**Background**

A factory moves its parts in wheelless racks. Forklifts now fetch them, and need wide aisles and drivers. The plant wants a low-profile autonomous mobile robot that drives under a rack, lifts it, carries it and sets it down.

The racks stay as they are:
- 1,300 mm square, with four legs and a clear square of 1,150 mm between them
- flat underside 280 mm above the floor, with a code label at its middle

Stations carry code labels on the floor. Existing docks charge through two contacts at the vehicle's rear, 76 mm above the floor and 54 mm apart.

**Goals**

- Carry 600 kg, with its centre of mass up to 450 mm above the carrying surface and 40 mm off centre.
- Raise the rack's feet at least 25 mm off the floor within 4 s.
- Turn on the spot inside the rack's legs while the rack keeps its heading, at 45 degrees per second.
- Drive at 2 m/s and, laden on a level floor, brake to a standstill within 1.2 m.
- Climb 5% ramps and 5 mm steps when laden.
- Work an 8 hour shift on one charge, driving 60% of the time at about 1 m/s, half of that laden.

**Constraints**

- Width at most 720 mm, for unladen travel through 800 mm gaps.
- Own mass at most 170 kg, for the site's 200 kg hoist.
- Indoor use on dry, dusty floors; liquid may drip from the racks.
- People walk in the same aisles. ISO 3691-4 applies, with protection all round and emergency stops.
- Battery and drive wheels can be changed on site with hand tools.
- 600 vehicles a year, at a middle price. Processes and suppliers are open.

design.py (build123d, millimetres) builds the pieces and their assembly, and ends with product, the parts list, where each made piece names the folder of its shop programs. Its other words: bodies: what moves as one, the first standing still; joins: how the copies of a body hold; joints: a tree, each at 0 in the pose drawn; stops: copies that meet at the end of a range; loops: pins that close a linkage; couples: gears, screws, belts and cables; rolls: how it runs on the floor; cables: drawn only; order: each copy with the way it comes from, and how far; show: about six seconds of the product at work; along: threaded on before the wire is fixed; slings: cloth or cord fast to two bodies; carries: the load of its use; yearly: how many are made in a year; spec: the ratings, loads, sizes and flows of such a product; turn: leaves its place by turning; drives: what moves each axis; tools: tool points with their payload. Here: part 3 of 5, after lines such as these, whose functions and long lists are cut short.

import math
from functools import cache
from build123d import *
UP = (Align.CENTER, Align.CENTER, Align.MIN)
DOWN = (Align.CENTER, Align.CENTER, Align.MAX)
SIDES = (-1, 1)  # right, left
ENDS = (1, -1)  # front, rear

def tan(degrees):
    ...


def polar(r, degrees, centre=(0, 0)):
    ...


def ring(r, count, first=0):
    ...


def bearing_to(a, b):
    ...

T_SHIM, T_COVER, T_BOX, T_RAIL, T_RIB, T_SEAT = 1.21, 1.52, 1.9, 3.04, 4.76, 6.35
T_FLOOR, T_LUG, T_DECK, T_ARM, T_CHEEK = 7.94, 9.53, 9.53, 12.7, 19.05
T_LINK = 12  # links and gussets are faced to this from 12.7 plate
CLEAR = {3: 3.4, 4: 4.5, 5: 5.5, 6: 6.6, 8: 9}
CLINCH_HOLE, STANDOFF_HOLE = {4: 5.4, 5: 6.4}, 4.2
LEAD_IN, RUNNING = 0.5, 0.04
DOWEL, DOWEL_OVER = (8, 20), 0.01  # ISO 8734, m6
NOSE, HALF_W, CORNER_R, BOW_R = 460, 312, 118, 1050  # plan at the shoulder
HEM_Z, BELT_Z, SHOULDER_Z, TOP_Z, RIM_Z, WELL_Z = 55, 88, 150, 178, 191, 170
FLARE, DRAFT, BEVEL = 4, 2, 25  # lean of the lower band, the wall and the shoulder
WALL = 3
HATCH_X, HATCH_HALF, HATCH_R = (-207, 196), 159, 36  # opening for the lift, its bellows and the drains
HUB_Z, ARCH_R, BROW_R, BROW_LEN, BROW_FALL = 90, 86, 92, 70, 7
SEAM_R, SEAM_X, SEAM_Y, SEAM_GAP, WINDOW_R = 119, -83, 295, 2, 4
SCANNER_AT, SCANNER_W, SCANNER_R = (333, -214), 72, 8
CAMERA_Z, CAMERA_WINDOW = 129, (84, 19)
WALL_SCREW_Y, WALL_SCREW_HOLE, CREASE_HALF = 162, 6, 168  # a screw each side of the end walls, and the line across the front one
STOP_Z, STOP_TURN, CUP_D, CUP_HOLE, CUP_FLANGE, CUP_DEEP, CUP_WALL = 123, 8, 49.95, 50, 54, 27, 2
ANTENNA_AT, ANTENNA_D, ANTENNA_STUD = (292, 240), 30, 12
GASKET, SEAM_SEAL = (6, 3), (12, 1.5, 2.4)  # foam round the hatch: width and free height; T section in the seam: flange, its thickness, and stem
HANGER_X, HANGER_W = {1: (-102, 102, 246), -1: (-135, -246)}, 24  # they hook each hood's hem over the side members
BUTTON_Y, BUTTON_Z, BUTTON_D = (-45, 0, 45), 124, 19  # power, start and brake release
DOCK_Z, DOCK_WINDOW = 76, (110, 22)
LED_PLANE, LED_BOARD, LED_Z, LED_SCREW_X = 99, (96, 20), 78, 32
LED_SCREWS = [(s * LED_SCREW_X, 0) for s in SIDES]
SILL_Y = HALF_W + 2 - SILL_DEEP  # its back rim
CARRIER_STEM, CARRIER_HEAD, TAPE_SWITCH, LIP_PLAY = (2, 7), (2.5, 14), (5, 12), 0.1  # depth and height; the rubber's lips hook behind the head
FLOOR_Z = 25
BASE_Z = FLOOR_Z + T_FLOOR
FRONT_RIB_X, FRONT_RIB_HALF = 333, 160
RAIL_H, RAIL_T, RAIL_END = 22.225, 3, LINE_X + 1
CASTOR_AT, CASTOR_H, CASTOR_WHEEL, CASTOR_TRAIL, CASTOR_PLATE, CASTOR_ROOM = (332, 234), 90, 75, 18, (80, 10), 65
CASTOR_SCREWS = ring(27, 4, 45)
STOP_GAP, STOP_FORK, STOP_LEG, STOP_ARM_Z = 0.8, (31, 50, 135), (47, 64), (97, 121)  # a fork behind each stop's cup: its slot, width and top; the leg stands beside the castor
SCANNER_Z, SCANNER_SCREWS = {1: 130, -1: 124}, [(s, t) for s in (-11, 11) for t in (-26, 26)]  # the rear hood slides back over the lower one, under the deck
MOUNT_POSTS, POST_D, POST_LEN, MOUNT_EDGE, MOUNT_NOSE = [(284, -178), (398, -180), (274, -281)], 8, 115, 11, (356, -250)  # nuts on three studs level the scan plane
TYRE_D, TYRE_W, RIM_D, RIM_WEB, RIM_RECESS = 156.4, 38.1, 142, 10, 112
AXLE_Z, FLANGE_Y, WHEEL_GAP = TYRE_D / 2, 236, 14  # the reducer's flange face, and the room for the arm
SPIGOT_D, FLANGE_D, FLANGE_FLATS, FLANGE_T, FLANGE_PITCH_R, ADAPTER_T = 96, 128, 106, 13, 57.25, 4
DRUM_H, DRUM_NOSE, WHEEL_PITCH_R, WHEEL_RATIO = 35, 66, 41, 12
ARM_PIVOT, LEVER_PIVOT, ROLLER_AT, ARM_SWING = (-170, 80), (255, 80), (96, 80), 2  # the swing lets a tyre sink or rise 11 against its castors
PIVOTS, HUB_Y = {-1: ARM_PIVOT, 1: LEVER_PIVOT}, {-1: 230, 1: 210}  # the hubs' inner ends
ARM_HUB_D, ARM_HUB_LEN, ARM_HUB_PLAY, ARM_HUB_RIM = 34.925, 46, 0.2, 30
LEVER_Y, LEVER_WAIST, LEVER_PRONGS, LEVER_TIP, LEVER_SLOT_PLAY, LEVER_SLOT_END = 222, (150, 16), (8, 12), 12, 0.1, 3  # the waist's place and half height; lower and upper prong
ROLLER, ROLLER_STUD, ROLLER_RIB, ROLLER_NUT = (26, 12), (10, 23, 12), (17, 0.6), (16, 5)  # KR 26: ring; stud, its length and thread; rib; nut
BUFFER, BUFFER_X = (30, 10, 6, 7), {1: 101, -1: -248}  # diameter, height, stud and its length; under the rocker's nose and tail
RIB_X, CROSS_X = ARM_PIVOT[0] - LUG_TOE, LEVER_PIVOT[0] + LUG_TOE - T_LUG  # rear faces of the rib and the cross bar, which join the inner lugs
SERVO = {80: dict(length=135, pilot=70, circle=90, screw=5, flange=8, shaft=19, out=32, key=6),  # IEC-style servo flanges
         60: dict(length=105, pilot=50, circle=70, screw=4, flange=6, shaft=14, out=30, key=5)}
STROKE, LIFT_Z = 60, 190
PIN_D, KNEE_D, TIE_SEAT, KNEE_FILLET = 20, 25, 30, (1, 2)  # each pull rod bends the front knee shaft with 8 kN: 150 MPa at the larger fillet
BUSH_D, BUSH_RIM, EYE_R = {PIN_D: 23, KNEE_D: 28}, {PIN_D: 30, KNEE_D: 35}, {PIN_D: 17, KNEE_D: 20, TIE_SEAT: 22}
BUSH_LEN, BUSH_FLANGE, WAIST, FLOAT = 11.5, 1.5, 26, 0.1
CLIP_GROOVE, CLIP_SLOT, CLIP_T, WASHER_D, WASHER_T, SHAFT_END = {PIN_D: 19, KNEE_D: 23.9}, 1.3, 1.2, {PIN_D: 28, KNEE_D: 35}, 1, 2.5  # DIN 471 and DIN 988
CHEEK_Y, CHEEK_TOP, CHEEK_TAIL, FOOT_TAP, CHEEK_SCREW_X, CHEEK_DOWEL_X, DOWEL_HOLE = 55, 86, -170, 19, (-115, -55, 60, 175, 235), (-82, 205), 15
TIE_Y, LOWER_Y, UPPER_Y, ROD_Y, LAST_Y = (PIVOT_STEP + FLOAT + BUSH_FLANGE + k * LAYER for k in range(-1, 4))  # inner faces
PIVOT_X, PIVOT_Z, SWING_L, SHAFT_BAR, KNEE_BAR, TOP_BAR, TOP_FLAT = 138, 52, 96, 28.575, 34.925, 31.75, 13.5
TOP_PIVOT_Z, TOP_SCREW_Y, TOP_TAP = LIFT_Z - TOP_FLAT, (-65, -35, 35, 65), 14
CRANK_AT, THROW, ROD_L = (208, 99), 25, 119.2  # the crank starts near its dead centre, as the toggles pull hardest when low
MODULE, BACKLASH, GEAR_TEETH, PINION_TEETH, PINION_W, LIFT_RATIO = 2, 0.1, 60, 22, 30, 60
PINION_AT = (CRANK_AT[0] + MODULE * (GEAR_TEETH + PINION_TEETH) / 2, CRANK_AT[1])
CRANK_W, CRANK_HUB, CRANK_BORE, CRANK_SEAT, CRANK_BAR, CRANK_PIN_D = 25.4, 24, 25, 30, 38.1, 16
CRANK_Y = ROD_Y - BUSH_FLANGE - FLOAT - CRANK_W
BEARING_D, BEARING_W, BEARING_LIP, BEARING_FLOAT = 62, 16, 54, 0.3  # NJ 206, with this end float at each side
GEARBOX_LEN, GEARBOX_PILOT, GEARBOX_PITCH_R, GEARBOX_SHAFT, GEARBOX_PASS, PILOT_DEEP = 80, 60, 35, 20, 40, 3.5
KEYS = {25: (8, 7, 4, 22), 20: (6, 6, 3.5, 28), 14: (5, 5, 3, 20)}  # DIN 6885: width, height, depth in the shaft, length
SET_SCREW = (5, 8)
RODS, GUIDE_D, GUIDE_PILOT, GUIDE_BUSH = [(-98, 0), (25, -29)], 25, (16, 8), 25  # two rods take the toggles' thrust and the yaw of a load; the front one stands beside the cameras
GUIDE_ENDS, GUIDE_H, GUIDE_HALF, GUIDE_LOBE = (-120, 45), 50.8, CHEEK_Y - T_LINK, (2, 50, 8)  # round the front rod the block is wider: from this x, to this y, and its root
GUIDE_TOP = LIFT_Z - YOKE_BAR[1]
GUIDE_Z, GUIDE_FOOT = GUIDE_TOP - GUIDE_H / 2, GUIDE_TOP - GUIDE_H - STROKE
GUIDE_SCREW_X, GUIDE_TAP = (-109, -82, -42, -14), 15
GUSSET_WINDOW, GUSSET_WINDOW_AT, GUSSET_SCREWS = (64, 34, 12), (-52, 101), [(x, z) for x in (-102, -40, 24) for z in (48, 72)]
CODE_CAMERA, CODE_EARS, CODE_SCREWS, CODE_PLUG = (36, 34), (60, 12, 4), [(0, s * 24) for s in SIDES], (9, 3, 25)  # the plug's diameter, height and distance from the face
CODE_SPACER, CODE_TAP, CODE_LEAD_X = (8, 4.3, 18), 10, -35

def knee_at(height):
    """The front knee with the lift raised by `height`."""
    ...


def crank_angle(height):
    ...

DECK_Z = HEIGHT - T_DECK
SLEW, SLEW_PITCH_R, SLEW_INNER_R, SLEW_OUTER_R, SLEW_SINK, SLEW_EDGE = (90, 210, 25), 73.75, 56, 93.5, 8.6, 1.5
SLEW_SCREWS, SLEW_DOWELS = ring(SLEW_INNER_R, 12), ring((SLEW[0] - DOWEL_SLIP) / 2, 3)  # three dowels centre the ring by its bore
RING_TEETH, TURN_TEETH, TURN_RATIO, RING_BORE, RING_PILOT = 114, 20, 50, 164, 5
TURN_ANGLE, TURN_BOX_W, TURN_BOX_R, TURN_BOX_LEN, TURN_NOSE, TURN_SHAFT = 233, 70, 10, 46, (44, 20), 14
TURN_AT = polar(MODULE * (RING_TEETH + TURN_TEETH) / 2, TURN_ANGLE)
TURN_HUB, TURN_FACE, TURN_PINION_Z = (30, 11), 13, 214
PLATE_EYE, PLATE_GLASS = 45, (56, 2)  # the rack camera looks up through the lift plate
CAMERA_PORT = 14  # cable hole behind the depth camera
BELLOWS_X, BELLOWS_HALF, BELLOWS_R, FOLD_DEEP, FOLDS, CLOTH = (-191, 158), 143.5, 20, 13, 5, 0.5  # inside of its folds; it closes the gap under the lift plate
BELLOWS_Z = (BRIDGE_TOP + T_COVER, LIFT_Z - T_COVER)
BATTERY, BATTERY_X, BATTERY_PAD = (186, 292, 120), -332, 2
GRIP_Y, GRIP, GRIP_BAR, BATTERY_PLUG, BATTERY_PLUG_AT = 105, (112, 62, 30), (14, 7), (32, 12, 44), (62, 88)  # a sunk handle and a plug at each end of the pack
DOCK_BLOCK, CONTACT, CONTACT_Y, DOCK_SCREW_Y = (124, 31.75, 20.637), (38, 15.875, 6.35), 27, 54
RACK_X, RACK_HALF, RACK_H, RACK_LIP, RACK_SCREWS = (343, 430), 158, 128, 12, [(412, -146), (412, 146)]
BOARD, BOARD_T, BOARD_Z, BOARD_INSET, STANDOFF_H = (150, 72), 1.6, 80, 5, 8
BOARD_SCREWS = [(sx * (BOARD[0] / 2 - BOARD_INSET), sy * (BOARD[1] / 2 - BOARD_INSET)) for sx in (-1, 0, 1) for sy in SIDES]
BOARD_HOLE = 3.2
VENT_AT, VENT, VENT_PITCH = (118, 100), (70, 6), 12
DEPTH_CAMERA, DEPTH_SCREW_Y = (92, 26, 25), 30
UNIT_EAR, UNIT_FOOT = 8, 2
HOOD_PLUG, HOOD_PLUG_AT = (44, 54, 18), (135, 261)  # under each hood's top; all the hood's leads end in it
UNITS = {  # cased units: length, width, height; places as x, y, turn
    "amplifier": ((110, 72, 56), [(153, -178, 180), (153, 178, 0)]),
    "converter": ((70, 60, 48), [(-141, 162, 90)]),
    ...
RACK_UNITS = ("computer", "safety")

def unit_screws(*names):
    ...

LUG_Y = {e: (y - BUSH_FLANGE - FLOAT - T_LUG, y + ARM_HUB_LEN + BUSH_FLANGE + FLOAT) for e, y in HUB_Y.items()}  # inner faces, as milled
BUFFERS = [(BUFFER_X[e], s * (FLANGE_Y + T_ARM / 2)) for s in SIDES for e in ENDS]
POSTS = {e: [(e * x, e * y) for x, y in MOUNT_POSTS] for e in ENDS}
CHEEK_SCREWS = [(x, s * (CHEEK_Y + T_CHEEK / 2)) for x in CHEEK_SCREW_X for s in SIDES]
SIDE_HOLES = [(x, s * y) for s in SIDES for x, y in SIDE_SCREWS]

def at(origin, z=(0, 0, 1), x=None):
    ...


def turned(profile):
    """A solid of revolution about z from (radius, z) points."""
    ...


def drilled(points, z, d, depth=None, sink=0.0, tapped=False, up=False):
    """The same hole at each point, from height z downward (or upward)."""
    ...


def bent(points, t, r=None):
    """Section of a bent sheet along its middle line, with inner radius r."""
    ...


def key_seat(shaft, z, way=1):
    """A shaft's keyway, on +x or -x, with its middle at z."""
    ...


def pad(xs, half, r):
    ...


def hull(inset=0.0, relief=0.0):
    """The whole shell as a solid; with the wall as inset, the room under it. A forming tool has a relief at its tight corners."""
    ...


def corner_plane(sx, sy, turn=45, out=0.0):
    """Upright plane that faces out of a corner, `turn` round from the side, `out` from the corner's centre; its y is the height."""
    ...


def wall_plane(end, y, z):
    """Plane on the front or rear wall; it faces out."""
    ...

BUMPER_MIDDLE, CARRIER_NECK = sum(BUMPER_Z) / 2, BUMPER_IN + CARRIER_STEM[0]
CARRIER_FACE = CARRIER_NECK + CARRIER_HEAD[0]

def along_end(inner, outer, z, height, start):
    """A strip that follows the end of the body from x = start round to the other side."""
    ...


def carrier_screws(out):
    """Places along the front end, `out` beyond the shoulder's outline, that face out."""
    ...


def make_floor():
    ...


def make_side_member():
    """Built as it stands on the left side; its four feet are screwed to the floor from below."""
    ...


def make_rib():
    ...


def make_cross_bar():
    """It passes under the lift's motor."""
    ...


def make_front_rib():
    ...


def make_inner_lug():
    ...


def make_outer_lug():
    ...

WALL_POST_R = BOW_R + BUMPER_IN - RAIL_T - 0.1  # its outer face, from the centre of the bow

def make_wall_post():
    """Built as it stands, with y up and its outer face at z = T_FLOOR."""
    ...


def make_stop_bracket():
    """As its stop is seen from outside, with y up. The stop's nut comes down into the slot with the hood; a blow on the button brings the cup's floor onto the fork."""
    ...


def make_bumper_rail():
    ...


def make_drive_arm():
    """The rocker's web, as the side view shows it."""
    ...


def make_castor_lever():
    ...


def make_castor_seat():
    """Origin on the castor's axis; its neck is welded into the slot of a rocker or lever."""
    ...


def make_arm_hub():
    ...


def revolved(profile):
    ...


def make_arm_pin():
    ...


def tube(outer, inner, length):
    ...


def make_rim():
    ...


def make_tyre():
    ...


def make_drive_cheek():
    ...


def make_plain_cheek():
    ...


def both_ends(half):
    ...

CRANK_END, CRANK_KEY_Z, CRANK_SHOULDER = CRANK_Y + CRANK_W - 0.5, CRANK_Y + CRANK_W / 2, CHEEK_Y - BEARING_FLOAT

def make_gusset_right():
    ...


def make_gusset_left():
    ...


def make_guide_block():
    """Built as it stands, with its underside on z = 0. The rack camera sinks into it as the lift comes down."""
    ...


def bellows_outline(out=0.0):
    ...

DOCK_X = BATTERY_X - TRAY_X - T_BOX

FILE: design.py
def make_electrics_rack():
    """Built as it stands; the front wall carries the control board and the depth camera."""
    back, front, z = RACK_X[0] + T_BOX / 2, RACK_X[1] - T_BOX / 2, BASE_Z + T_BOX / 2
    section = bent([(back, BASE_Z + RACK_LIP), (back, z), (front, z), (front, BASE_Z + RACK_H)], T_BOX)
    with BuildPart() as rack:
        with BuildSketch(Plane.XZ):
            add(section)
        extrude(amount=RACK_HALF, both=True)
        add(drilled(RACK_SCREWS + unit_screws(*RACK_UNITS), BASE_Z + 5, CLEAR[5]), mode=Mode.SUBTRACT)
        with BuildSketch(Plane.YZ.offset(RACK_X[1])):
            with Locations(*[(y, BOARD_Z + z) for y, z in BOARD_SCREWS]):
                Circle(STANDOFF_HOLE / 2)
            with Locations((0, CAMERA_Z)):
                Circle(CAMERA_PORT / 2)
                with GridLocations(2 * DEPTH_SCREW_Y, 0, 2, 1):
                    Circle(CLEAR[4] / 2)
            with Locations(*[(s * VENT_AT[0], VENT_AT[1]) for s in SIDES]), GridLocations(VENT_PITCH, 0, 4, 1):
                SlotOverall(*VENT, rotation=90)
        extrude(amount=-T_BOX, mode=Mode.SUBTRACT)
    return rack.part


def bare_board(size, screws):
    with BuildPart() as board:
        with BuildSketch():
            Rectangle(*size)
            with Locations(*screws):
                Circle(BOARD_HOLE / 2, mode=Mode.SUBTRACT)
        extrude(amount=BOARD_T)
    return board.part


def make_control_board():
    return bare_board(BOARD, BOARD_SCREWS)


def make_led_board():
    return bare_board(LED_BOARD, LED_SCREWS)


# ================================================================ bought parts, to their catalogue sizes
HEADS = {"ISO4762": {4: (7, 4, 3), 5: (8.5, 5, 4), 6: (10, 6, 5), 8: (13, 8, 6)},  # diameter, height, key
         "ISO7380": {3: (5.7, 1.65, 2), 4: (7.6, 2.2, 2.5), 5: (9.5, 2.75, 3), 6: (10.5, 3.3, 4), 8: (14, 4.4, 5)},
         "ISO10642": {4: (8.96, 0, 2.5), 5: (11.2, 0, 3), 6: (13.44, 0, 4), 8: (17.92, 0, 5)},
         "TAPPING": {2.9: (5.5, 2.4, 0), 3.5: (6.6, 2.9, 0)}, "ISO4026": {5: (5, 0, 2.5)}}


@cache
def screw(name):
    """A standard screw by its name; the face that bears lies on z = 0."""
    kind, size = name.split()
    d, length = (float(v) for v in size.lstrip("M").split("x"))
    across, high, key = HEADS[kind][d]
    r, big, tip = d / 2, across / 2, 0.8 * d if kind == "TAPPING" else 0.1 * d
    head = {"ISO4762": [(r, 0), (big, 0), (big, 0.9 * high), (big - 0.1 * high, high)],
            "ISO7380": [(r, 0), (big, 0), (big, 0.15 * high), (0.82 * big, 0.6 * high), (0.45 * big, high)],
            "TAPPING": [(r, 0), (big, 0), (big, 0.55 * high), (0.68 * big, high)],
            "ISO10642": [(r, r - big), (big, 0)], "ISO4026": [(r, 0)]}[kind]
    with BuildPart() as fastener:
        with BuildSketch(Plane.XZ):
            Polygon((0, -length), (r - min(tip, 0.8 * r), -length), (r, tip - length), *head, (0, high), align=None)
        revolve(axis=Axis.Z)
        with BuildSketch(Plane.XY.offset(high)):
            if key:
                RegularPolygon(key / 2, 6, major_radius=False)
            else:
                Rectangle(0.55 * across, 0.8)
                Rectangle(0.8, 0.55 * across)
        extrude(amount=-0.55 * (high or 0.8 * d), mode=Mode.SUBTRACT)
    return fastener.part


def nut(d, flats, height, collar=0.0):
    with BuildPart() as hexagon:
        with BuildSketch():
            RegularPolygon(flats / 2, 6, major_radius=False)
        extrude(amount=height)
        if collar:
            Cylinder(flats / 2 - 0.5, height + collar, align=UP)
        Cylinder(d / 2, height + collar, align=UP, mode=Mode.SUBTRACT)
    return hexagon.part


def make_clinch_nut(size):
    shank, body = CLINCH_HOLE[size] / 2, {4: 7.9, 5: 8.7}[size] / 2
    return revolved([(size / 2, -0.9), (shank, -0.9), (shank, 0), (body, 0), (body, 2), (size / 2, 2)])


def make_flanged_bush(pin):
    deep, r, rim = BUSH_LEN - BUSH_FLANGE, BUSH_D[pin] / 2, BUSH_RIM[pin] / 2
    return revolved([(pin / 2, -deep), (r - 0.3, -deep), (r, 0.6 - deep), (r, 0), (rim, 0), (rim, BUSH_FLANGE), (pin / 2, BUSH_FLANGE)])


def make_dowel(d, length):
    r = (d + DOWEL_OVER) / 2
    return revolved([(0, 0), (r - 0.4, 0), (r, 1.5), (r, length - 1.5), (r - 0.4, length), (0, length)])


def make_buffer():
    """Its plate lies on z = 0."""
    r, high, stud = BUFFER[0] / 2, BUFFER[1], BUFFER[2] / 2
    return revolved([(0, -BUFFER[3]), (stud - 0.6, -BUFFER[3]), (stud, 0.6 - BUFFER[3]), (stud, 0), (r, 0), (r, high - 1), (r - 1, high), (0, high)])


def make_roller_stud():
    """Its rib lies against the rocker on z = 0, and its shank points to -z."""
    (d, length, _), (rib, thin), far = ROLLER_STUD, ROLLER_RIB, ROLLER[1] + ROLLER_RIB[1]
    r, race = d / 2 - 0.005, rib / 2 - 2
    with BuildPart() as stud:
        add(turned([(0, -length), (r - LEAD_IN, -length), (r, LEAD_IN - length), (r, 0), (rib / 2, 0), (rib / 2, thin + 1), (race, thin + 1), (race, far - 1), (rib / 2, far - 1), (rib / 2, far + thin), (0, far + thin)]))
        with BuildSketch(Plane.XY.offset(far + thin)):
            RegularPolygon(2.5, 6, major_radius=False)
        extrude(amount=-4, mode=Mode.SUBTRACT)
    return stud.part


def make_roller_ring():
    """With its needles."""
    r, rib, race, near = ROLLER[0] / 2, ROLLER_RIB[0] / 2 + 0.05, ROLLER_RIB[0] / 2 - 1.98, ROLLER_RIB[1]
    far = near + ROLLER[1]
    return revolved([(rib, near), (r - 0.3, near), (r, near + 0.3), (r, far - 0.3), (r - 0.3, far), (rib, far), (rib, far - 1.05), (race, far - 1.05), (race, near + 1.05), (rib, near + 1.05)])


def make_hatch_gasket():
    """At its free height; the hoods squeeze it by a third."""
    outside, inside = (pad((HATCH_X[0] - out, HATCH_X[1] + out), HATCH_HALF + out, HATCH_R + out) for out in (GASKET[0], 0))
    with BuildPart() as gasket:
        with BuildSketch():
            add(outside)
            add(inside, mode=Mode.SUBTRACT)
        extrude(amount=GASKET[1])
    return gasket.part


def make_seam_seal():
    """As it lies on the left, about the seam. It is stuck under the front hood's edge; the rear hood comes down on its flange, and the two squeeze its stem."""
    width, thick, stem = SEAM_SEAL
    skin, room = (Plane.YZ.offset(SEAM_X).to_local_coords(section(hull(inset), Plane.YZ.offset(SEAM_X))) for inset in (0.0, WALL))
    reach = lambda start: Pos(start, WELL_Z - 2 * WALL) * Rectangle(SEAM_Y - SEAM_GAP - start, RIM_Z, align=Align.MIN)
    under, between = (room - offset(room, -thick)) & reach(HATCH_HALF + GASKET[0] + 1), (skin - room) & reach(HATCH_HALF)
    with BuildPart() as seal:
        extrude(Plane.YZ * under, amount=width / 2, both=True)
        extrude(Plane.YZ * between, amount=stem / 2, both=True)
    return seal.part


def make_post():
    with BuildPart() as rod:
        Cylinder(POST_D / 2, POST_LEN, align=DOWN)
    return rod.part


def make_bellows():
    """Folded flat, with a cuff at each end."""
    (low, high), wall = BELLOWS_Z, 2.4  # the cloth's thickness, measured level
    step = (high - low - 2 * CLOTH) / (2 * FOLDS)
    folds = [[Pos(0, 0, low + CLOTH + k * step) * bellows_outline(out + k % 2 * (FOLD_DEEP - wall)) for k in range(2 * FOLDS + 1)] for out in (wall, 0)]
    cuff = bellows_outline(FOLD_DEEP) - bellows_outline()
    with BuildPart() as bellows:
        loft(folds[0], ruled=True)
        loft(folds[1], ruled=True, mode=Mode.SUBTRACT)
        for z in (low, high - CLOTH):
            extrude(Pos(0, 0, z) * cuff, amount=CLOTH, dir=(0, 0, 1))
    return bellows.part


CLIP_LUG = {PIN_D: 4, KNEE_D: 4.4}  # height of the lugs, across the ring
CLIP_B = {PIN_D: 2.6, KNEE_D: 3}  # ring's width opposite the gap
CLIP_HOLE = 2  # plier holes
CLIP_WIDE = 4  # width of a lug, along the ring
CLIP_GAP = {PIN_D: 3.6, KNEE_D: 4.2}  # gap between the lugs, fitted


def make_circlip(d):
    inner, lug, back, gap = CLIP_GROOVE[d] / 2, CLIP_LUG[d], CLIP_B[d], CLIP_GAP[d]  # it sits on the groove's floor
    across = gap / 2 + CLIP_WIDE / 2  # from the middle to a plier hole
    with BuildPart() as clip:
        with BuildSketch() as flat:
            with Locations((0, 0.2 * back)):
                Circle(inner + 0.8 * back)  # off centre: the ring thins towards its lugs
            with Locations((-across, -0.6 * inner), (across, -0.6 * inner)):
                Rectangle(CLIP_WIDE, inner + lug, align=(Align.CENTER, Align.MAX))
            Circle(inner + lug, mode=Mode.INTERSECT)
            Circle(inner, mode=Mode.SUBTRACT)
            Rectangle(gap, inner + 2 * lug, align=(Align.CENTER, Align.MAX), mode=Mode.SUBTRACT)
            fillet(flat.vertices(), 0.15 * back)
            down = math.sqrt((inner + lug - CLIP_HOLE) ** 2 - across**2)
            with Locations((-across, -down), (across, -down)):
                Circle(CLIP_HOLE / 2, mode=Mode.SUBTRACT)  # for the pliers
        extrude(amount=CLIP_T)
    return clip.part


def make_key(shaft):
    width, height, _, length = KEYS[shaft]
    with BuildPart() as key:
        with BuildSketch():
            SlotOverall(length, width)
        extrude(amount=height)
    return key.part


def race(r, z, gap=0.0):
    """Profile points of a running track: a ridge on the inner ring, a groove in the outer."""
    return [(r + gap, z - 3), (r + gap + 3, z), (r + gap, z + 3)]


RACEWAY_R, BEARING_RIB, BEARING_EDGE = 18.75, 3, 1


def make_bearing_inner():
    """Its one rib lies at z = 0."""
    return revolved([(CRANK_SEAT / 2, BEARING_EDGE), (CRANK_SEAT / 2 + BEARING_EDGE, 0), (20.5, 0), (20.5, BEARING_RIB), (RACEWAY_R, BEARING_RIB), (RACEWAY_R, BEARING_W - 2), (RACEWAY_R - 0.5, BEARING_W), (CRANK_SEAT / 2, BEARING_W)])


def make_bearing_outer():
    """With its rollers and their cage."""
    r, rib, rollers, far = BEARING_D / 2, 26, RACEWAY_R + 0.02, BEARING_W - BEARING_RIB
    return revolved([(rib, 0), (r - 1, 0), (r, 1), (r, BEARING_W - 1), (r - 1, BEARING_W), (rib, BEARING_W), (rib, far), (rollers, far), (rollers, BEARING_RIB), (rib, BEARING_RIB)])


def make_slew_inner():
    r, hole, high = SLEW_PITCH_R - 0.1, SLEW[0] / 2, SLEW[2]
    with BuildPart() as inner:
        with BuildSketch(Plane.XZ):
            Polygon((hole, SLEW_EDGE), (hole + SLEW_EDGE, 0), (r, 0), *race(r, high / 2), (r, high), (hole + SLEW_EDGE, high), (hole, high - SLEW_EDGE), align=None)
        revolve(axis=Axis.Z)
        add(drilled(SLEW_SCREWS, high, 8), mode=Mode.SUBTRACT)
    return inner.part


def make_slew_outer():
    r, rim, high = SLEW_PITCH_R + 0.1, SLEW[1] / 2, SLEW[2]
    with BuildPart() as outer:
        with BuildSketch(Plane.XZ):
            Polygon((r, 0), (rim - SLEW_EDGE, 0), (rim, SLEW_EDGE), (rim, high - SLEW_EDGE), (rim - SLEW_EDGE, high), (r, high), *race(r, high / 2)[::-1], align=None)
        revolve(axis=Axis.Z)
        add(drilled(ring(SLEW_OUTER_R, 12), high, CLEAR[8]), mode=Mode.SUBTRACT)
        with PolarLocations(SLEW_OUTER_R, 12):
            Cylinder(7, SLEW_SINK, align=UP, mode=Mode.SUBTRACT)
    return outer.part


def servo_flange(size):
    with BuildSketch() as flange:
        Rectangle(size, size)
        Circle(SERVO[size]["circle"] / 2 + 6, mode=Mode.INTERSECT)
    return flange.sketch


def rotor_profile(size, gap=0.0):
    m = SERVO[size]
    r, drum, back = m["shaft"] / 2 + gap, 0.27 * size + gap, 0.7 * m["length"]
    return [(0, -back - gap), (r, -back - gap), (r, 14 - back - gap), (drum, 14 - back - gap), (drum, gap - 20), (r, gap - 20), (r, m["out"] - LEAD_IN), (r - LEAD_IN, m["out"]), (0, m["out"])]


SERVO_PLUG = (15, 15, 24)


def servo_plugs(size):
    """Mouths of the power and encoder plugs, as they face the flange; they can be turned to face the back."""
    return [(s * size / 6, size / 2 + 7, 30 - SERVO[size]["length"]) for s in SIDES]


def make_servo_case(size):
    """Flange face on z = 0; brake and encoder sit in the rear third."""
    m, flange = SERVO[size], servo_flange(size)
    with BuildPart() as case:
        extrude(flange, amount=m["length"], dir=(0, 0, -1))
        with BuildSketch(Plane.XY.offset(-m["flange"])), PolarLocations(m["circle"] / 2 + 4, 4, 45):
            RectangleRounded(20, 16, 5)  # flutes for the key
        extrude(amount=-m["length"], mode=Mode.SUBTRACT)
        Cylinder(m["pilot"] / 2 - 0.02, 3, align=UP)
        with Locations(*[(x, y - 0.5, z) for x, y, z in servo_plugs(size)]):
            Box(*SERVO_PLUG, align=DOWN)
        add(drilled(ring(m["circle"] / 2, 4, 45), 0, CLEAR[m["screw"]], m["flange"] + 1), mode=Mode.SUBTRACT)
        add(turned(rotor_profile(size, 0.05)), mode=Mode.SUBTRACT)
    return case.part


def motor_key(size, gap=0.0):
    """The key that comes fitted in a motor's shaft, or with a gap the way that it needs."""
    m = SERVO[size]
    return Pos(m["shaft"] / 2, 0, 0 if gap else 6) * Box(4 + 2 * gap, m["key"] + 2 * gap, m["out"] + 1 if gap else m["out"] - 8, align=UP)


def make_servo_rotor(size):
    key = motor_key(size)
    with BuildPart() as rotor:
        add(turned(rotor_profile(size)))
        add(key)
    return rotor.part


def coupling_profile(size, reach, gap=0.0):
    """A reducer's input hub and sun shaft; the motor's face lies on z = 0."""
    r, out = SERVO[size]["shaft"] / 2, SERVO[size]["out"]
    return [(r + 5 + gap, 4 - gap), (r + 5 + gap, 8 - gap), (r + 8 + gap, 8 - gap), (r + 8 + gap, 14 + gap), (r + 5 + gap, 14 + gap), (r + 5 + gap, out + 3 + gap), (6 + gap, out + 3 + gap), (6 + gap, reach + gap), (0, reach + gap)]

def make_reducer_input(size, reach):
    r, out, keyway = SERVO[size]["shaft"] / 2, SERVO[size]["out"], motor_key(size, 0.02)
    with BuildPart() as hub:
        add(turned([(0, out + 1), (r, out + 1), (r, 4), *coupling_profile(size, reach)]))
        add(keyway, mode=Mode.SUBTRACT)
    return hub.part


def motor_seat(size, reach, z):
    """Pilot, input bore and tapped holes in a reducer's back face at z."""
    m = SERVO[size]
    room = turned([(0, 0), (m["pilot"] / 2, 0), (m["pilot"] / 2, 3.5), (m["shaft"] / 2 + 5.05, 3.5), *coupling_profile(size, reach, 0.05)])
    return [Pos(0, 0, z) * room, *drilled(ring(m["circle"] / 2, 4, 45), z, m["screw"], 10, up=True)]


WHEEL_BACK, WHEEL_JOURNAL, WHEEL_NOSE = -FLANGE_T - ADAPTER_T, 28, 49
WHEEL_REACH, LIFT_REACH, TURN_REACH = WHEEL_JOURNAL - WHEEL_BACK, 46, 36
LIFT_SHOULDER = CRANK_Y - CHEEK_Y
LIFT_KEY_Z = LIFT_SHOULDER + PINION_W / 2
TURN_SHOULDER = TURN_PINION_Z - LIFT_Z


def make_wheel_reducer():
    """The flange's face lies on z = 0."""
    flange = servo_flange(80)
    with BuildPart() as housing:
        with BuildSketch():
            Circle(FLANGE_D / 2)
            Rectangle(FLANGE_D, FLANGE_FLATS, mode=Mode.INTERSECT)
            with Locations(*ring(FLANGE_PITCH_R, 4, 45)):
                Circle(3.25, mode=Mode.SUBTRACT)
        extrude(amount=-FLANGE_T)
        extrude(flange, amount=-WHEEL_BACK, dir=(0, 0, -1))
        add(turned([(0, 0), (SPIGOT_D / 2 - 0.02, 0), (SPIGOT_D / 2 - 0.02, WHEEL_GAP - 0.5), (30, WHEEL_GAP - 0.5), *race(30, 21), (30, WHEEL_JOURNAL), (0, WHEEL_JOURNAL)]))
        add(motor_seat(80, WHEEL_REACH, WHEEL_BACK), mode=Mode.SUBTRACT)
    return housing.part


def make_wheel_drum():
    r, floor = SPIGOT_D / 2 - 0.02, WHEEL_JOURNAL + 0.5
    with BuildPart() as drum:
        with BuildSketch(Plane.XZ):
            Polygon((30.05, WHEEL_GAP), (r, WHEEL_GAP), (r, DRUM_H - 1), (r - 1, DRUM_H), (DRUM_NOSE / 2, DRUM_H), (DRUM_NOSE / 2, WHEEL_NOSE - 2), (DRUM_NOSE / 2 - 2, WHEEL_NOSE),
                    (0, WHEEL_NOSE), (0, floor), (30.05, floor), *race(30, 21, 0.05)[::-1], align=None)
        revolve(axis=Axis.Z)
        add(drilled(ring(WHEEL_PITCH_R, 8), DRUM_H, 5, 17), mode=Mode.SUBTRACT)
    return drum.part


def carrier_profile(back, big, collar, shoulder, shaft, length, gap=0.0):
    """A reducer's output: planet carrier or flexspline, collar and shaft."""
    r = shaft / 2
    return [(0, back - gap), (big + gap, back - gap), (big + gap, back + 12 + gap), (collar + gap, back + 12 + gap), (collar + gap, shoulder), (r, shoulder), (r, shoulder + length - LEAD_IN), (r - LEAD_IN, shoulder + length), (0, shoulder + length)]


LIFT_OUTPUT = (LIFT_REACH + 0.5 - GEARBOX_LEN, 26, 12.5, LIFT_SHOULDER, GEARBOX_SHAFT - 0.02, PINION_W - 0.4)
TURN_OUTPUT = (TURN_REACH + 0.5 - TURN_BOX_LEN, 17, 10, TURN_SHOULDER, TURN_SHAFT - 0.02, TURN_HUB[1] + TURN_FACE - 1)


def make_lift_reducer():
    """The output face lies on z = 0."""
    flange = servo_flange(80)
    with BuildPart() as housing:
        Cylinder(40, GEARBOX_LEN, align=DOWN)
        extrude(Pos(0, 0, -GEARBOX_LEN) * flange, amount=24, dir=(0, 0, 1))
        Cylinder(GEARBOX_PILOT / 2 - 0.02, 3, align=UP)
        add(motor_seat(80, LIFT_REACH + 1, -GEARBOX_LEN), mode=Mode.SUBTRACT)
        add(turned(carrier_profile(*LIFT_OUTPUT, 0.05)), mode=Mode.SUBTRACT)
        add(drilled(ring(GEARBOX_PITCH_R, 4, 45), 0, 6, 13), mode=Mode.SUBTRACT)
    return housing.part


def make_lift_output():
    seat = key_seat(GEARBOX_SHAFT, LIFT_KEY_Z)
    with BuildPart() as shaft:
        add(turned(carrier_profile(*LIFT_OUTPUT)))
        add(seat, mode=Mode.SUBTRACT)
        add(drilled([(0, 0)], LIFT_SHOULDER + LIFT_OUTPUT[-1], 6, 16), mode=Mode.SUBTRACT)
    return shaft.part


def make_turn_reducer():
    """The output face lies on z = 0."""
    with BuildPart() as housing:
        Box(TURN_BOX_W, TURN_BOX_W, TURN_BOX_LEN, align=DOWN)
        fillet(housing.edges().filter_by(Axis.Z), TURN_BOX_R)
        Cylinder(TURN_NOSE[0] / 2 - 0.02, TURN_NOSE[1], align=UP)
        add(motor_seat(60, TURN_REACH + 1, -TURN_BOX_LEN), mode=Mode.SUBTRACT)
        add(turned(carrier_profile(*TURN_OUTPUT, 0.05)), mode=Mode.SUBTRACT)
        add(drilled(ring(SERVO[60]["circle"] / 2, 4, 45), 0, 5, 12), mode=Mode.SUBTRACT)
    return housing.part


TURN_KEY_Z = TURN_SHOULDER + 12


def make_turn_output():
    seat = key_seat(TURN_SHAFT, TURN_KEY_Z)
    with BuildPart() as shaft:
        add(turned(carrier_profile(*TURN_OUTPUT)))
        add(seat, mode=Mode.SUBTRACT)
    return shaft.part


CASTOR_RACE = CASTOR_H - CASTOR_PLATE[1]


def kingpin(gap=0.0):
    low = CASTOR_RACE + 3
    return [(0, CASTOR_RACE - 1), (12 + gap, CASTOR_RACE - 1), (12 + gap, low - gap), (20 + gap, low - gap), (20 + gap, low + 4 + gap), (0, low + 4 + gap)]


def make_castor_plate():
    """The castor stands on z = 0."""
    with BuildPart() as plate:
        with Locations((0, 0, CASTOR_H)):
            Cylinder(CASTOR_PLATE[0] / 2, CASTOR_PLATE[1], align=DOWN)
        add(turned(kingpin(0.05)), mode=Mode.SUBTRACT)
        add(drilled(CASTOR_SCREWS, CASTOR_H, 8), mode=Mode.SUBTRACT)
    return plate.part


def make_castor_fork():
    axle, crown = (-CASTOR_TRAIL, CASTOR_WHEEL / 2), CASTOR_WHEEL + 1
    with BuildPart() as fork:
        with BuildSketch(Plane.XZ):
            Polygon((axle[0] - 15, axle[1]), (axle[0] + 12, axle[1] - 8), (21, crown + 1), (-21, crown + 1), align=None)
            with Locations(axle):
                Circle(15)
                Circle(6.05, mode=Mode.SUBTRACT)
        extrude(amount=7.9, both=True)
        with Locations((0, 0, crown)):
            Cylinder(24, CASTOR_RACE - crown - 0.05, align=UP)
        add(turned(kingpin()))
    return fork.part


def make_castor_wheels():
    r = CASTOR_WHEEL / 2
    return revolved(both_ends([(6, 8), (r - 1, 8), (r, 9), (r, 24), (r - 2, 26), (22, 26), (20, 23), (0, 23)]))


SCANNER_BODY, SCANNER_EYE, SCANNER_SOCKET_Z = 50, 37, 16


def make_scanner():
    with BuildPart() as body:
        with BuildSketch():
            RectangleRounded(SCANNER_W, SCANNER_W, SCANNER_R)
        extrude(amount=SCANNER_BODY)
        with Locations((0, 0, SCANNER_BODY)):
            Cylinder(12, SCANNER_EYE, align=UP)  # mirror head
        with BuildSketch(Plane.XY.offset(SCANNER_BODY + SCANNER_EYE)):
            RectangleRounded(SCANNER_W - 2, SCANNER_W - 2, 12)
        extrude(amount=3)
        extrude(body.faces().sort_by(Axis.Z)[-1], amount=8, taper=48)
        with Locations(at((-SCANNER_W / 2, 0, SCANNER_SOCKET_Z), (-1, 0, 0))):
            Cylinder(7, 1, align=UP)  # M12 socket
        add(drilled(SCANNER_SCREWS, 0, 4, 8, up=True), mode=Mode.SUBTRACT)
    return body.part


def make_scanner_window():
    return revolved([(31, 0), (33, 0), (31, SCANNER_EYE), (29, SCANNER_EYE)])


def make_code_camera():
    """Its face and ears lie on z = 0, and it looks along +z."""
    (d, length), (plug, high, back) = CODE_CAMERA, CODE_PLUG
    with BuildPart() as camera:
        Cylinder(d / 2, length, align=DOWN)
        chamfer(camera.edges().sort_by(Axis.Z)[0], 1.5)
        with BuildSketch():
            SlotOverall(*CODE_EARS[:2], rotation=90)
            with Locations(*CODE_SCREWS):
                Circle(CLEAR[4] / 2, mode=Mode.SUBTRACT)
        extrude(amount=-CODE_EARS[2])
        Cone(6, 15, 3, align=DOWN, mode=Mode.SUBTRACT)  # lens and ring light
        with Locations(at((0, 0, -back), (-1, 0, 0))):
            Cylinder(plug / 2, d / 2 + high, align=UP)  # M8 socket
    return camera.part


def make_glass():
    with BuildPart() as glass:
        Cylinder(PLATE_GLASS[0] / 2, PLATE_GLASS[1], align=UP)
    return glass.part


def make_depth_camera():
    with BuildPart() as camera:
        with BuildSketch():
            SlotOverall(*DEPTH_CAMERA[:2])
        extrude(amount=DEPTH_CAMERA[2])
        with Locations(*[(x, 0, DEPTH_CAMERA[2]) for x in (-30, -12, 8, 30)]):
            Cone(3, 6, 3, align=DOWN, mode=Mode.SUBTRACT)  # lenses and projector
        add(drilled([(s * DEPTH_SCREW_Y, 0) for s in SIDES], 0, 4, 8, up=True), mode=Mode.SUBTRACT)
    return camera.part


PORTS = {  # keyed sockets on each unit's top, row by row
    "amplifier": (("first encoder", "first motor", "second motor", "second encoder"), ("bus in", "torque off", "speed", "bus out"), ("plus", "minus", "resistor")),
    "fuses": (("minus", "right return", "left return"), ("plus", "converter", "main")),
    "contactor": (("right", "left"), ("in", "coil")),
    "converter": (("in", "radio"), ("board", "computer", "safety")),
    "radio": (("supply", "network"), ("rear antenna", "front antenna")),
    "resistor": (("in",),),
    "harness": (("antenna", "hood", "safety"), ("power", "right lamp", "left lamp")),
    "speaker": (("in",),),
    "computer": (("supply", "host", "safety", "depth camera"), ("speaker", "floor camera", "rack camera", "radio")),
    "safety": (("computer", "supply", "front scanner", "rear hood", "coil", "front hood", "front edge"), ("right off", "right speed", "rear edge", "left speed", "left off", "rear scanner")),
}
PORT, MOTOR_PORT, PORT_ROWS = (10, 10, 4), (15, 15, 4), 18


def ports(name):
    """The foot of each socket of a unit, by its name."""
    rows, (length, _, height) = PORTS[name], UNITS[name][0]
    return {port: (length * ((k + 0.5) / len(row) - 0.5), PORT_ROWS * (j + 0.5 - len(rows) / 2), height) for j, row in enumerate(rows) for k, port in enumerate(row)}


FIN_PITCH, FIN_GAP, FIN_DEEP = 7, 4, 9


def make_unit(name):
    """A cased unit on two ears, with its sockets on top."""
    length, width, height = UNITS[name][0]
    with BuildPart() as unit:
        Box(length, width, height, align=UP)
        fillet(unit.edges().filter_by(Axis.Z), 4)
        if name in ("amplifier", "converter", "computer"):
            with Locations((0, width / 2, 6)), GridLocations(FIN_PITCH, 0, length // FIN_PITCH - 1, 1):
                Box(FIN_GAP, 2 * FIN_DEEP, height, align=UP, mode=Mode.SUBTRACT)  # cooling fins
        with BuildSketch():
            RectangleRounded(length + 2 * UNIT_EAR + 12, 20, 4)
            with GridLocations(length + 2 * UNIT_EAR, 0, 2, 1):
                Circle(CLEAR[5] / 2, mode=Mode.SUBTRACT)
        extrude(amount=UNIT_FOOT)
        for port, foot in ports(name).items():
            with Locations(foot):
                Box(*(MOTOR_PORT if "motor" in port else PORT), align=UP)
        if name == "speaker":
            Cone(19, 8, 10, align=UP, mode=Mode.SUBTRACT)
    return unit.part


PLUG_Y, PLUG_FACE = (BATTERY[1] + BATTERY_PLUG[1]) / 2, BATTERY_PLUG_AT[0] + BATTERY_PLUG[0] / 2
BATTERY_PORTS = {
    **{name: at((PLUG_FACE, s * PLUG_Y, BATTERY_PLUG_AT[1] + z), (1, 0, 0)) for name, (s, z) in {"plus": (-1, -14), "minus": (-1, 0), "switch": (-1, 14), "bus": (1, 14)}.items()},
    **{name: at((-BATTERY[0] / 2, s * CONTACT_Y, 72), (-1, 0, 0)) for name, s in (("charge plus", -1), ("charge minus", 1))},
}


def make_battery():
    with BuildPart() as pack:
        Box(*BATTERY, align=UP)
        fillet(pack.edges().filter_by(Axis.Z), 4)
        with Locations(*[(0, s * GRIP_Y, BATTERY[2]) for s in SIDES]):
            Box(*GRIP, align=DOWN, mode=Mode.SUBTRACT)
            Box(GRIP[0], *GRIP_BAR, align=DOWN)
        with Locations(*[(BATTERY_PLUG_AT[0], s * PLUG_Y, BATTERY_PLUG_AT[1]) for s in SIDES]):
            Box(*BATTERY_PLUG)
        with Locations(*BATTERY_PORTS.values()):
            Box(*PORT, align=UP)
    return pack.part


HOOD_LEADS = ("far lamp", "power", "start", "release", "antenna", "stop", "near lamp")
LEAD_PITCH, TRUNK_Y = 6, 19


def make_hood_plug():
    """Its back is bonded to the hood on z = 0. The hood's leads come in at +x; the latched plug of the loop hangs below them."""
    with BuildPart() as plug:
        Box(*HOOD_PLUG, align=DOWN)
        fillet(plug.edges().filter_by(Axis.Z), 3)
        with Locations((0, TRUNK_Y, -HOOD_PLUG[2])):
            Box(HOOD_PLUG[0] - 8, 14, 14, align=DOWN)
    return plug.part


ESTOP_D = 22  # threaded body in the hole
ESTOP_COLLAR = 29.5  # collar diameter
ESTOP_COLLAR_H = 11  # collar height
ESTOP_HEAD = 30  # mushroom head diameter
ESTOP_HEAD_H = 19  # head height
ESTOP_RISE = 39  # head's top above the panel
ESTOP_TRAVEL = 5  # travel to the latch
ESTOP_PANEL = 2  # panel thickness that it is drawn for
ESTOP_MAX_PANEL = 5  # thickest panel
ESTOP_NUT = 29  # fixing ring diameter
ESTOP_NUT_H = 6  # fixing ring height
ESTOP_DEEP = 47  # depth behind the panel's front
ESTOP_BLOCK_W = 10  # width of one contact block
ESTOP_BLOCK_L = 38  # length of the contact blocks
ESTOP_BLOCKS = 2  # contact blocks side by side
ESTOP_SCREW = 5.5  # head of a terminal screw, turned from behind


def make_emergency_stop_body():
    with BuildPart() as body:
        Cylinder(ESTOP_COLLAR / 2, ESTOP_COLLAR_H, align=UP)
        fillet(body.edges().group_by(Axis.Z)[-1], 1.2)
        Cylinder(ESTOP_D / 2, ESTOP_MAX_PANEL + ESTOP_NUT_H + 2, align=DOWN)
        with Locations((0, 0, ESTOP_COLLAR_H)):
            Cylinder(0.41 * ESTOP_D + 0.15, 2 * ESTOP_TRAVEL + 2, mode=Mode.SUBTRACT)  # the head's stem slides here
    return body.part


def make_emergency_stop_head():
    with BuildPart() as head:
        with Locations((0, 0, ESTOP_RISE - ESTOP_HEAD_H / 2)):
            Cylinder(ESTOP_HEAD / 2, ESTOP_HEAD_H)
        fillet(head.edges().group_by(Axis.Z)[-1], 2.5)
        fillet(head.edges().group_by(Axis.Z)[0], 1.5)
        with Locations((0, 0, ESTOP_RISE)), PolarLocations(ESTOP_HEAD / 2 + 0.8, 12):
            Cylinder(2, 0.7 * ESTOP_HEAD_H, align=DOWN, mode=Mode.SUBTRACT)  # flutes to turn it by
        with Locations((0, 0, ESTOP_COLLAR_H - 0.8)):
            Cylinder(0.41 * ESTOP_D, ESTOP_RISE - ESTOP_COLLAR_H - 2, align=UP)
        with BuildSketch(Plane.XY.offset(ESTOP_RISE)):  # arrows that show the way to turn
            for a in (0, 120, 240):
                SlotArc(CenterArc((0, 0), 0.19 * ESTOP_HEAD, a, 60), 0.035 * ESTOP_HEAD)
                with Locations(Location(polar(0.19 * ESTOP_HEAD, a), a + 30)):
                    RegularPolygon(0.07 * ESTOP_HEAD, 3)
        extrude(amount=-0.7, mode=Mode.SUBTRACT)
    return head.part


def make_emergency_stop_nut():
    with BuildPart() as fixing:
        with Locations((0, 0, -ESTOP_PANEL - ESTOP_NUT_H / 2)):
            Cylinder(ESTOP_NUT / 2, ESTOP_NUT_H)
            with PolarLocations(ESTOP_NUT / 2, 12):
                Cylinder(0.05 * ESTOP_NUT, ESTOP_NUT_H, mode=Mode.SUBTRACT)
            Cylinder(ESTOP_D / 2, ESTOP_NUT_H, mode=Mode.SUBTRACT)
    return fixing.part


def make_emergency_stop_contacts():
    top = -ESTOP_MAX_PANEL - ESTOP_NUT_H - 2
    with BuildPart() as contacts:
        with Locations((0, 0, top - 3)):
            Box(ESTOP_COLLAR, ESTOP_COLLAR, 6)  # coupling on the body's end
        fillet(contacts.edges().filter_by(Axis.Z), 2)
        with Locations((0, 0, (top - 6 - ESTOP_DEEP) / 2)):
            with GridLocations(ESTOP_BLOCK_W, 0, ESTOP_BLOCKS, 1):
                Box(ESTOP_BLOCK_W - 0.3, ESTOP_BLOCK_L, ESTOP_DEEP + top - 6)
        with GridLocations(ESTOP_BLOCK_W, ESTOP_BLOCK_L, ESTOP_BLOCKS, 2):
            with Locations((0, 0, 8 - ESTOP_DEEP)):
                Box(4.5, 12, 4.5, mode=Mode.SUBTRACT)  # the wire goes in at the block's end
        with GridLocations(ESTOP_BLOCK_W, ESTOP_BLOCK_L - 10, ESTOP_BLOCKS, 2):
            with Locations((0, 0, -ESTOP_DEEP)):
                Cylinder(ESTOP_SCREW / 2 + 0.5, 6, mode=Mode.SUBTRACT)
            with Locations((0, 0, 2.2 - ESTOP_DEEP)):
                Cylinder(ESTOP_SCREW / 2, 2.4)  # terminal screw, sunk
            with Locations((0, 0, 1 - ESTOP_DEEP)):
                Box(ESTOP_SCREW, 1, 1.6, mode=Mode.SUBTRACT)
    return contacts.part


BUTTON_DEEP = 22


def make_button():
    r = BUTTON_D / 2
    return revolved([(0, -BUTTON_DEEP), (r - 2, -BUTTON_DEEP), (r - 2, -14), (r, -14), (r, 0), (r + 1.5, 0), (r + 1, 1.5), (7.5, 1.5), (7.5, 0.8), (7, 0.8), (7, 1.5), (0, 1.5)])


def make_antenna():
    return revolved([(0, -ANTENNA_STUD), (ANTENNA_STUD / 2, -ANTENNA_STUD), (ANTENNA_STUD / 2, 0), (ANTENNA_D / 2, 0), (ANTENNA_D / 2 - 2, 2), (0, 2)])


END_SENSOR_LEN, HOME_LEN = 42, 58


def make_proximity(d, length):
    """Its face lies on z = 0."""
    return revolved([(0, -length), (d / 2 - 1, -length), (d / 2 - 1, 5 - length), (d / 2, 5 - length), (d / 2, -LEAD_IN), (d / 2 - LEAD_IN, 0), (0, 0)])


def make_edge_switch():
    return along_end(CARRIER_FACE, CARRIER_FACE + TAPE_SWITCH[0], BUMPER_MIDDLE - TAPE_SWITCH[1] / 2, TAPE_SWITCH[1], RAIL_END + 2)


# ================================================================ places
SIDE_VIEW = Plane.XZ.location  # x forward, y up, z toward the right side
OUT, IN = 1, -1


def across(point, s, y, way=OUT):
    """On side s at distance y from the middle, at an (x, z) point, facing out or in."""
    return at((point[0], s * y, point[1]), (0, s * way, 0))


def upright(point, s, y, t, angle=0.0):
    """A plate t thick on side s with its inner face y from the middle, turned in the side view."""
    return SIDE_VIEW * Location((*point, y if s < 0 else -y - t), (0, 0, angle))


def above(points, z, flip=False):
    return [Location((x, y, z), (180 * flip, 0, 0)) for x, y in points]


def half_turn(s):
    """No turn for -1, half a turn for 1: it carries a piece to the other side or the other end."""
    return Rot(0, 0, 90 + 90 * s)


FLIP = Rot(180, 0, 0)
CORNERS = [(1, -1), (1, 1), (-1, 1), (-1, -1)]
CASTORS = [(e * CASTOR_AT[0], s * CASTOR_AT[1]) for e, s in CORNERS]
ROCKERS = [(e, s) for e in SIDES for s in SIDES]  # both rockers, then both levers
SEATS = [Pos(e * CASTOR_AT[0], s * CASTOR_AT[1], CASTOR_H) * half_turn(e) for e, s in ROCKERS]
INNER_LUGS, OUTER_LUGS = ([Pos(PIVOTS[e][0], s * (LUG_Y[e][k] + T_LUG / 2), PIVOTS[e][1]) * half_turn(-e) * SIDE_VIEW * Pos(0, 0, -T_LUG / 2) for e, s in ROCKERS] for k in (0, 1))
ROLLERS = [across(ROLLER_AT, s, FLANGE_Y, IN) for s in SIDES]
SILLS = {s: half_turn(s) * Plane.XZ.offset(SILL_Y).location for s in SIDES}
HUBS = [SILLS[s] * Pos(0, HUB_Z) for s in SIDES]
LAMPS = [corner_plane(e, s).location for e, s in CORNERS]
LEDS = [place * Pos(0, LED_Z, LED_PLANE - BOARD_T) for place in LAMPS]
CUPS = [corner_plane(e, e, STOP_TURN, CORNER_R + (SHOULDER_Z - STOP_Z + CUP_FLANGE / 2) * tan(DRAFT)).location * Pos(0, STOP_Z) for e in ENDS]
STOPS = [place * Location((0, 0, -CUP_DEEP), (0, 0, 90)) for place in CUPS]
STOP_BRACKETS = [place * Pos(0, -STOP_Z, -CUP_DEEP - CUP_WALL - STOP_GAP - T_FLOOR) for place in CUPS]
WALL_TURNS = [s * math.degrees(math.asin(WALL_SCREW_Y / BOW_R)) for s in SIDES]
WALL_POSTS = [half_turn(-e) * at((*polar(WALL_POST_R - T_FLOOR, a, (NOSE - BOW_R, 0)), 0), (*polar(1, a), 0), (*polar(1, a + 90), 0)) for e in ENDS for a in WALL_TURNS]
WALL_SCREWS = [half_turn(-e) * wall_plane(1, s * WALL_SCREW_Y, CAMERA_Z).location for e in ENDS for s in SIDES]
HANGERS = [(e, s, x) for e in ENDS for s in SIDES for x in HANGER_X[e]]
BUTTONS = [wall_plane(-1, y, BUTTON_Z).location for y in BUTTON_Y]
MOUNTS = [half_turn(-e) * Pos(0, 0, SCANNER_Z[e] - T_SEAT) for e in ENDS]
SCANNERS = [place * Location((*SCANNER_AT, T_SEAT), (0, 0, -45)) for place in MOUNTS]
POST_NUTS = [place for e in ENDS for z, flip in ((BASE_Z, False), (SCANNER_Z[e] - T_SEAT, True), (SCANNER_Z[e], False)) for place in above(POSTS[e], z, flip)]
HOOD_PLUGS = {e: half_turn(-e) * Pos(*HOOD_PLUG_AT, TOP_Z - WALL) for e in ENDS}
CARRIER_SCREWS = [half_turn(-e) * place for e in ENDS for place in carrier_screws(CARRIER_FACE)]
DRIVES = [half_turn(s) * Plane.XZ.offset(FLANGE_Y).location * Pos(0, AXLE_Z) for s in SIDES]

KNEE = knee_at(0)
LEGS = [(e, s) for e in ENDS for s in SIDES]
FEET = {e: (e * PIVOT_X, PIVOT_Z) for e in ENDS}
KNEES = {e: (KNEE[0] + (e - 1) * PIVOT_X, KNEE[1]) for e in ENDS}
HIPS = {e: (e * PIVOT_X, TOP_PIVOT_Z) for e in ENDS}
CRANK_PIN_AT = polar(THROW, crank_angle(0), CRANK_AT)
CRANK = SIDE_VIEW * Location((*CRANK_AT, 0), (0, 0, crank_angle(0)))
PINION_TURN = 180 + 180 / PINION_TEETH - crank_angle(0) % (360 / GEAR_TEETH) * GEAR_TEETH / PINION_TEETH
GEARBOX = SIDE_VIEW * Pos(*PINION_AT, CHEEK_Y)
LIFT_SHAFT = GEARBOX * Rot(0, 0, PINION_TURN)
TURN_BOX = Location((*TURN_AT, LIFT_Z), (0, 0, 180))
TURN_PHASE = TURN_ANGLE + 180 + 180 / TURN_TEETH + TURN_ANGLE % (360 / RING_TEETH) * RING_TEETH / TURN_TEETH
TURN_SHAFT_AT = Location((*TURN_AT, LIFT_Z), (0, 0, TURN_PHASE))
MOTORS = [*[place * Pos(0, 0, WHEEL_BACK) for place in DRIVES], GEARBOX * Pos(0, 0, -GEARBOX_LEN)]
TURN_MOTOR = TURN_BOX * Pos(0, 0, -TURN_BOX_LEN)
SET_SCREWS = [place * at((-seat - SET_SCREW[1], 0, z), (-1, 0, 0)) for place, seat, z in (
    (TURN_SHAFT_AT, TURN_SHAFT / 2, TURN_SHOULDER + TURN_HUB[1] / 2), (CRANK, CRANK_BORE / 2 - KEYS[CRANK_BORE][2] + KEYS[CRANK_BORE][1], -CRANK_KEY_Z))]
LINKS = [*[(s, y, KNEES[e], to[e]) for y, to in ((LOWER_Y, FEET), (UPPER_Y, HIPS)) for e, s in LEGS], *[(s, ROD_Y, KNEES[1], CRANK_PIN_AT) for s in SIDES]]  # side, layer, knee and far eye
LINK_PLACES = [upright(knee, s, y, T_LINK, bearing_to(knee, eye)) for s, y, knee, eye in LINKS]
HUB_BUSHES = [across(PIVOTS[e], s, HUB_Y[e] + y, way) for e, s in ROCKERS for y, way in ((0, IN), (ARM_HUB_LEN, OUT))]
KNEE_CLIPS = [across(KNEES[e], s, y - BUSH_FLANGE) for e, y in zip(ENDS, (LAST_Y, ROD_Y)) for s in SIDES]
LINK_CLIPS = [across(p, s, y - BUSH_FLANGE) for p, y in ((FEET[1], UPPER_Y), (FEET[-1], UPPER_Y), (HIPS[1], ROD_Y), (HIPS[-1], ROD_Y), (CRANK_PIN_AT, LAST_Y)) for s in SIDES]
CLIPS = [*LINK_CLIPS, *[across(PIVOTS[e], s, LUG_Y[e][0], IN) for e, s in ROCKERS]]
GUIDE_BASE = GUIDE_TOP - GUIDE_H
FLOOR_CAMERA, RACK_CAMERA = Pos(0, 0, GUIDE_BASE - CODE_SPACER[2] - CODE_EARS[2]) * FLIP, Pos(0, 0, GUIDE_TOP)
DOCK = at((DOCK_X, 0, DOCK_Z), (-1, 0, 0))
RACK_WALL = at((RACK_X[1], 0, BOARD_Z), (-1, 0, 0), (0, -1, 0))
CONTROL = RACK_WALL * Pos(0, 0, STANDOFF_H)
EYE = at((RACK_X[1], 0, CAMERA_Z), (1, 0, 0))
UNIT_PLACES = {n: [Location((x, y, BASE_Z + T_BOX * (n in RACK_UNITS)), (0, 0, turn)) for x, y, turn in places] for n, (_, places) in UNITS.items()}
HOME_TOP = DECK_Z - 3
SCREWS = {
    "Seat screw": "ISO10642 M8x18", "Side screw": "ISO7380 M5x16", "Carrier screw": "ISO10642 M4x8",
    "Sill screw": "TAPPING 3.5x16", "Disc screw": "TAPPING 3.5x13", "Lamp screw": "TAPPING 2.9x9.5", "Wheel screw": "ISO4762 M5x25",
    "Flange screw": "ISO4762 M6x25", "Motor screw": "ISO4762 M5x16", "Turn motor screw": "ISO4762 M4x12", "Foot screw": "ISO7380 M6x25",
    "Cheek screw": "ISO10642 M6x30", "Gusset screw": "ISO10642 M8x30", "Guide screw": "ISO10642 M8x25", "Pinion screw": "ISO7380 M6x16", "Plate screw": "ISO10642 M8x20", "Yoke screw": "ISO10642 M6x16", "Reducer screw": "ISO10642 M5x20",
    "Inner ring screw": "ISO10642 M8x30", "Outer ring screw": "ISO4762 M8x30", "Deck screw": "ISO10642 M8x25", "Bar screw": "ISO10642 M8x18", "Set screw": "ISO4026 M5x8",
    "Skirt screw": "ISO7380 M4x8", "Bellows screw": "ISO7380 M4x8", "Sensor screw": "ISO7380 M4x8", "Scanner screw": "ISO7380 M4x12", "Rack camera screw": "ISO4762 M4x12", "Floor camera screw": "ISO4762 M4x30", "Floor screw": "ISO7380 M5x8",
    "Stack screw": "ISO7380 M5x10", "Hood screw": "ISO7380 M5x16", "Wall screw": "ISO7380 M5x16", "Duct screw": "ISO7380 M4x8", "Board screw": "ISO7380 M3x6", "Dock screw": "ISO4762 M4x25", "Contact screw": "ISO10642 M4x16",
}


def screws(name, places):
    return [place * screw(SCREWS[name]) for place in places]


def copies(piece, places):
    return [place * piece for place in places]


def on(places, points, z, flip=False):
    """Each point at height z in each of the places."""
    return [place * spot for place in places for spot in above(points, z, flip)]


def key_place(shaft, z, way=1):
    return at((way * (shaft / 2 - KEYS[shaft][2]), 0, z), (way, 0, 0), (0, 0, 1))


if __name__ == "__main__":
    assembly = Compound(children=[
        Pos(0, 0, FLOOR_Z) * make_floor(),  # Floor-1
        at((RIB_X, 0, BASE_Z), (1, 0, 0)) * make_rib(),  # Rib-1
        at((FRONT_RIB_X, 0, BASE_Z), (1, 0, 0)) * make_front_rib(),  # Front rib-1
        at((CROSS_X, 0, BASE_Z), (1, 0, 0)) * make_cross_bar(),  # Cross bar-1
        *copies(make_inner_lug(), INNER_LUGS),  # Inner lug
        *copies(make_outer_lug(), OUTER_LUGS),  # Outer lug
        *copies(make_bumper_rail(), [half_turn(-e) for e in ENDS]),  # Bumper rail
        *copies(make_wall_post(), WALL_POSTS),  # Wall post
        *copies(make_stop_bracket(), STOP_BRACKETS),  # Stop bracket
        *copies(make_side_member(), [half_turn(-s) for s in SIDES]),  # Side member
        *copies(make_clinch_nut(5), above(SIDE_HOLES, BASE_Z + T_RAIL)),  # Side nut
        *screws("Side screw", above(SIDE_HOLES, FLOOR_Z, True)),  # Side screw
        *copies(make_buffer(), above(BUFFERS, BASE_Z)),  # Bump stop
        *copies(make_castor_plate(), above(CASTORS, 0)),  # Castor plate
        *copies(make_castor_fork(), above(CASTORS, 0)),  # Castor fork
        *copies(make_castor_wheels(), [at((x - CASTOR_TRAIL, y, CASTOR_WHEEL / 2), (0, 1, 0)) for x, y in CASTORS]),  # Castor wheels

        *copies(make_drive_arm(), [upright((0, 0), s, FLANGE_Y, T_ARM) for s in SIDES]),  # Drive arm
        *copies(make_castor_lever(), [upright((0, 0), s, LEVER_Y, T_ARM) for s in SIDES]),  # Castor lever
        *copies(make_arm_hub(), [across(PIVOTS[e], s, HUB_Y[e]) for e, s in ROCKERS]),  # Arm hub
        *copies(make_castor_seat(), SEATS),  # Castor seat
        *screws("Seat screw", on(SEATS, CASTOR_SCREWS, T_LUG)),  # Seat screw
        *copies(make_arm_pin(), [across(PIVOTS[e], s, LUG_Y[e][1] + T_LUG, IN) for e, s in ROCKERS]),  # Arm pin
        *copies(make_roller_stud(), ROLLERS),  # Roller stud
        *copies(make_roller_ring(), ROLLERS),  # Roller ring
        *copies(nut(ROLLER_STUD[0], *ROLLER_NUT), on(ROLLERS, [(0, 0)], -T_ARM, True)),  # Roller nut
        *copies(make_wheel_reducer(), DRIVES),  # Wheel reducer
        *copies(make_wheel_drum(), DRIVES),  # Wheel reducer drum
        *copies(make_reducer_input(80, WHEEL_REACH), MOTORS[:2]),  # Wheel reducer sun
        *screws("Flange screw", on(DRIVES, ring(FLANGE_PITCH_R, 4, 45), -FLANGE_T, True)),  # Flange screw
        *copies(make_servo_case(80), MOTORS),  # Servo motor
        *copies(make_servo_rotor(80), MOTORS),  # Servo rotor
        *screws("Motor screw", on(MOTORS, ring(SERVO[80]["circle"] / 2, 4, 45), -SERVO[80]["flange"], True)),  # Motor screw
        *copies(make_rim(), on(DRIVES, [(0, 0)], WHEEL_GAP)),  # Rim
        *copies(make_tyre(), on(DRIVES, [(0, 0)], WHEEL_GAP)),  # Tyre
        *screws("Wheel screw", on(DRIVES, ring(WHEEL_PITCH_R, 8), DRUM_H + RIM_WEB)),  # Wheel screw

        SIDE_VIEW * Pos(0, 0, CHEEK_Y) * make_drive_cheek(),  # Drive cheek-1
        SIDE_VIEW * Pos(0, 0, -CHEEK_Y) * make_plain_cheek(),  # Plain cheek-1
        *screws("Foot screw", above(CHEEK_SCREWS, FLOOR_Z, True)),  # Foot screw
        SIDE_VIEW * Pos(0, 0, CHEEK_Y) * make_gusset_right(),  # Gusset right-1
        SIDE_VIEW * Pos(0, 0, -CHEEK_Y) * make_gusset_left(),  # Gusset left-1
        *screws("Gusset screw", [across(p, s, CHEEK_Y + T_CHEEK) for s in SIDES for p in GUSSET_SCREWS]),  # Gusset screw
        Pos(0, 0, GUIDE_BASE) * make_guide_block(),  # Guide block-1
        *screws("Guide screw", [across((x, GUIDE_Z), s, CHEEK_Y) for s in SIDES for x in GUIDE_SCREW_X]),  # Guide screw
        *copies(tube(BUSH_D[GUIDE_D], GUIDE_D, GUIDE_BUSH), above(RODS, GUIDE_TOP - GUIDE_BUSH) + above(RODS, GUIDE_BASE)),  # Guide bush
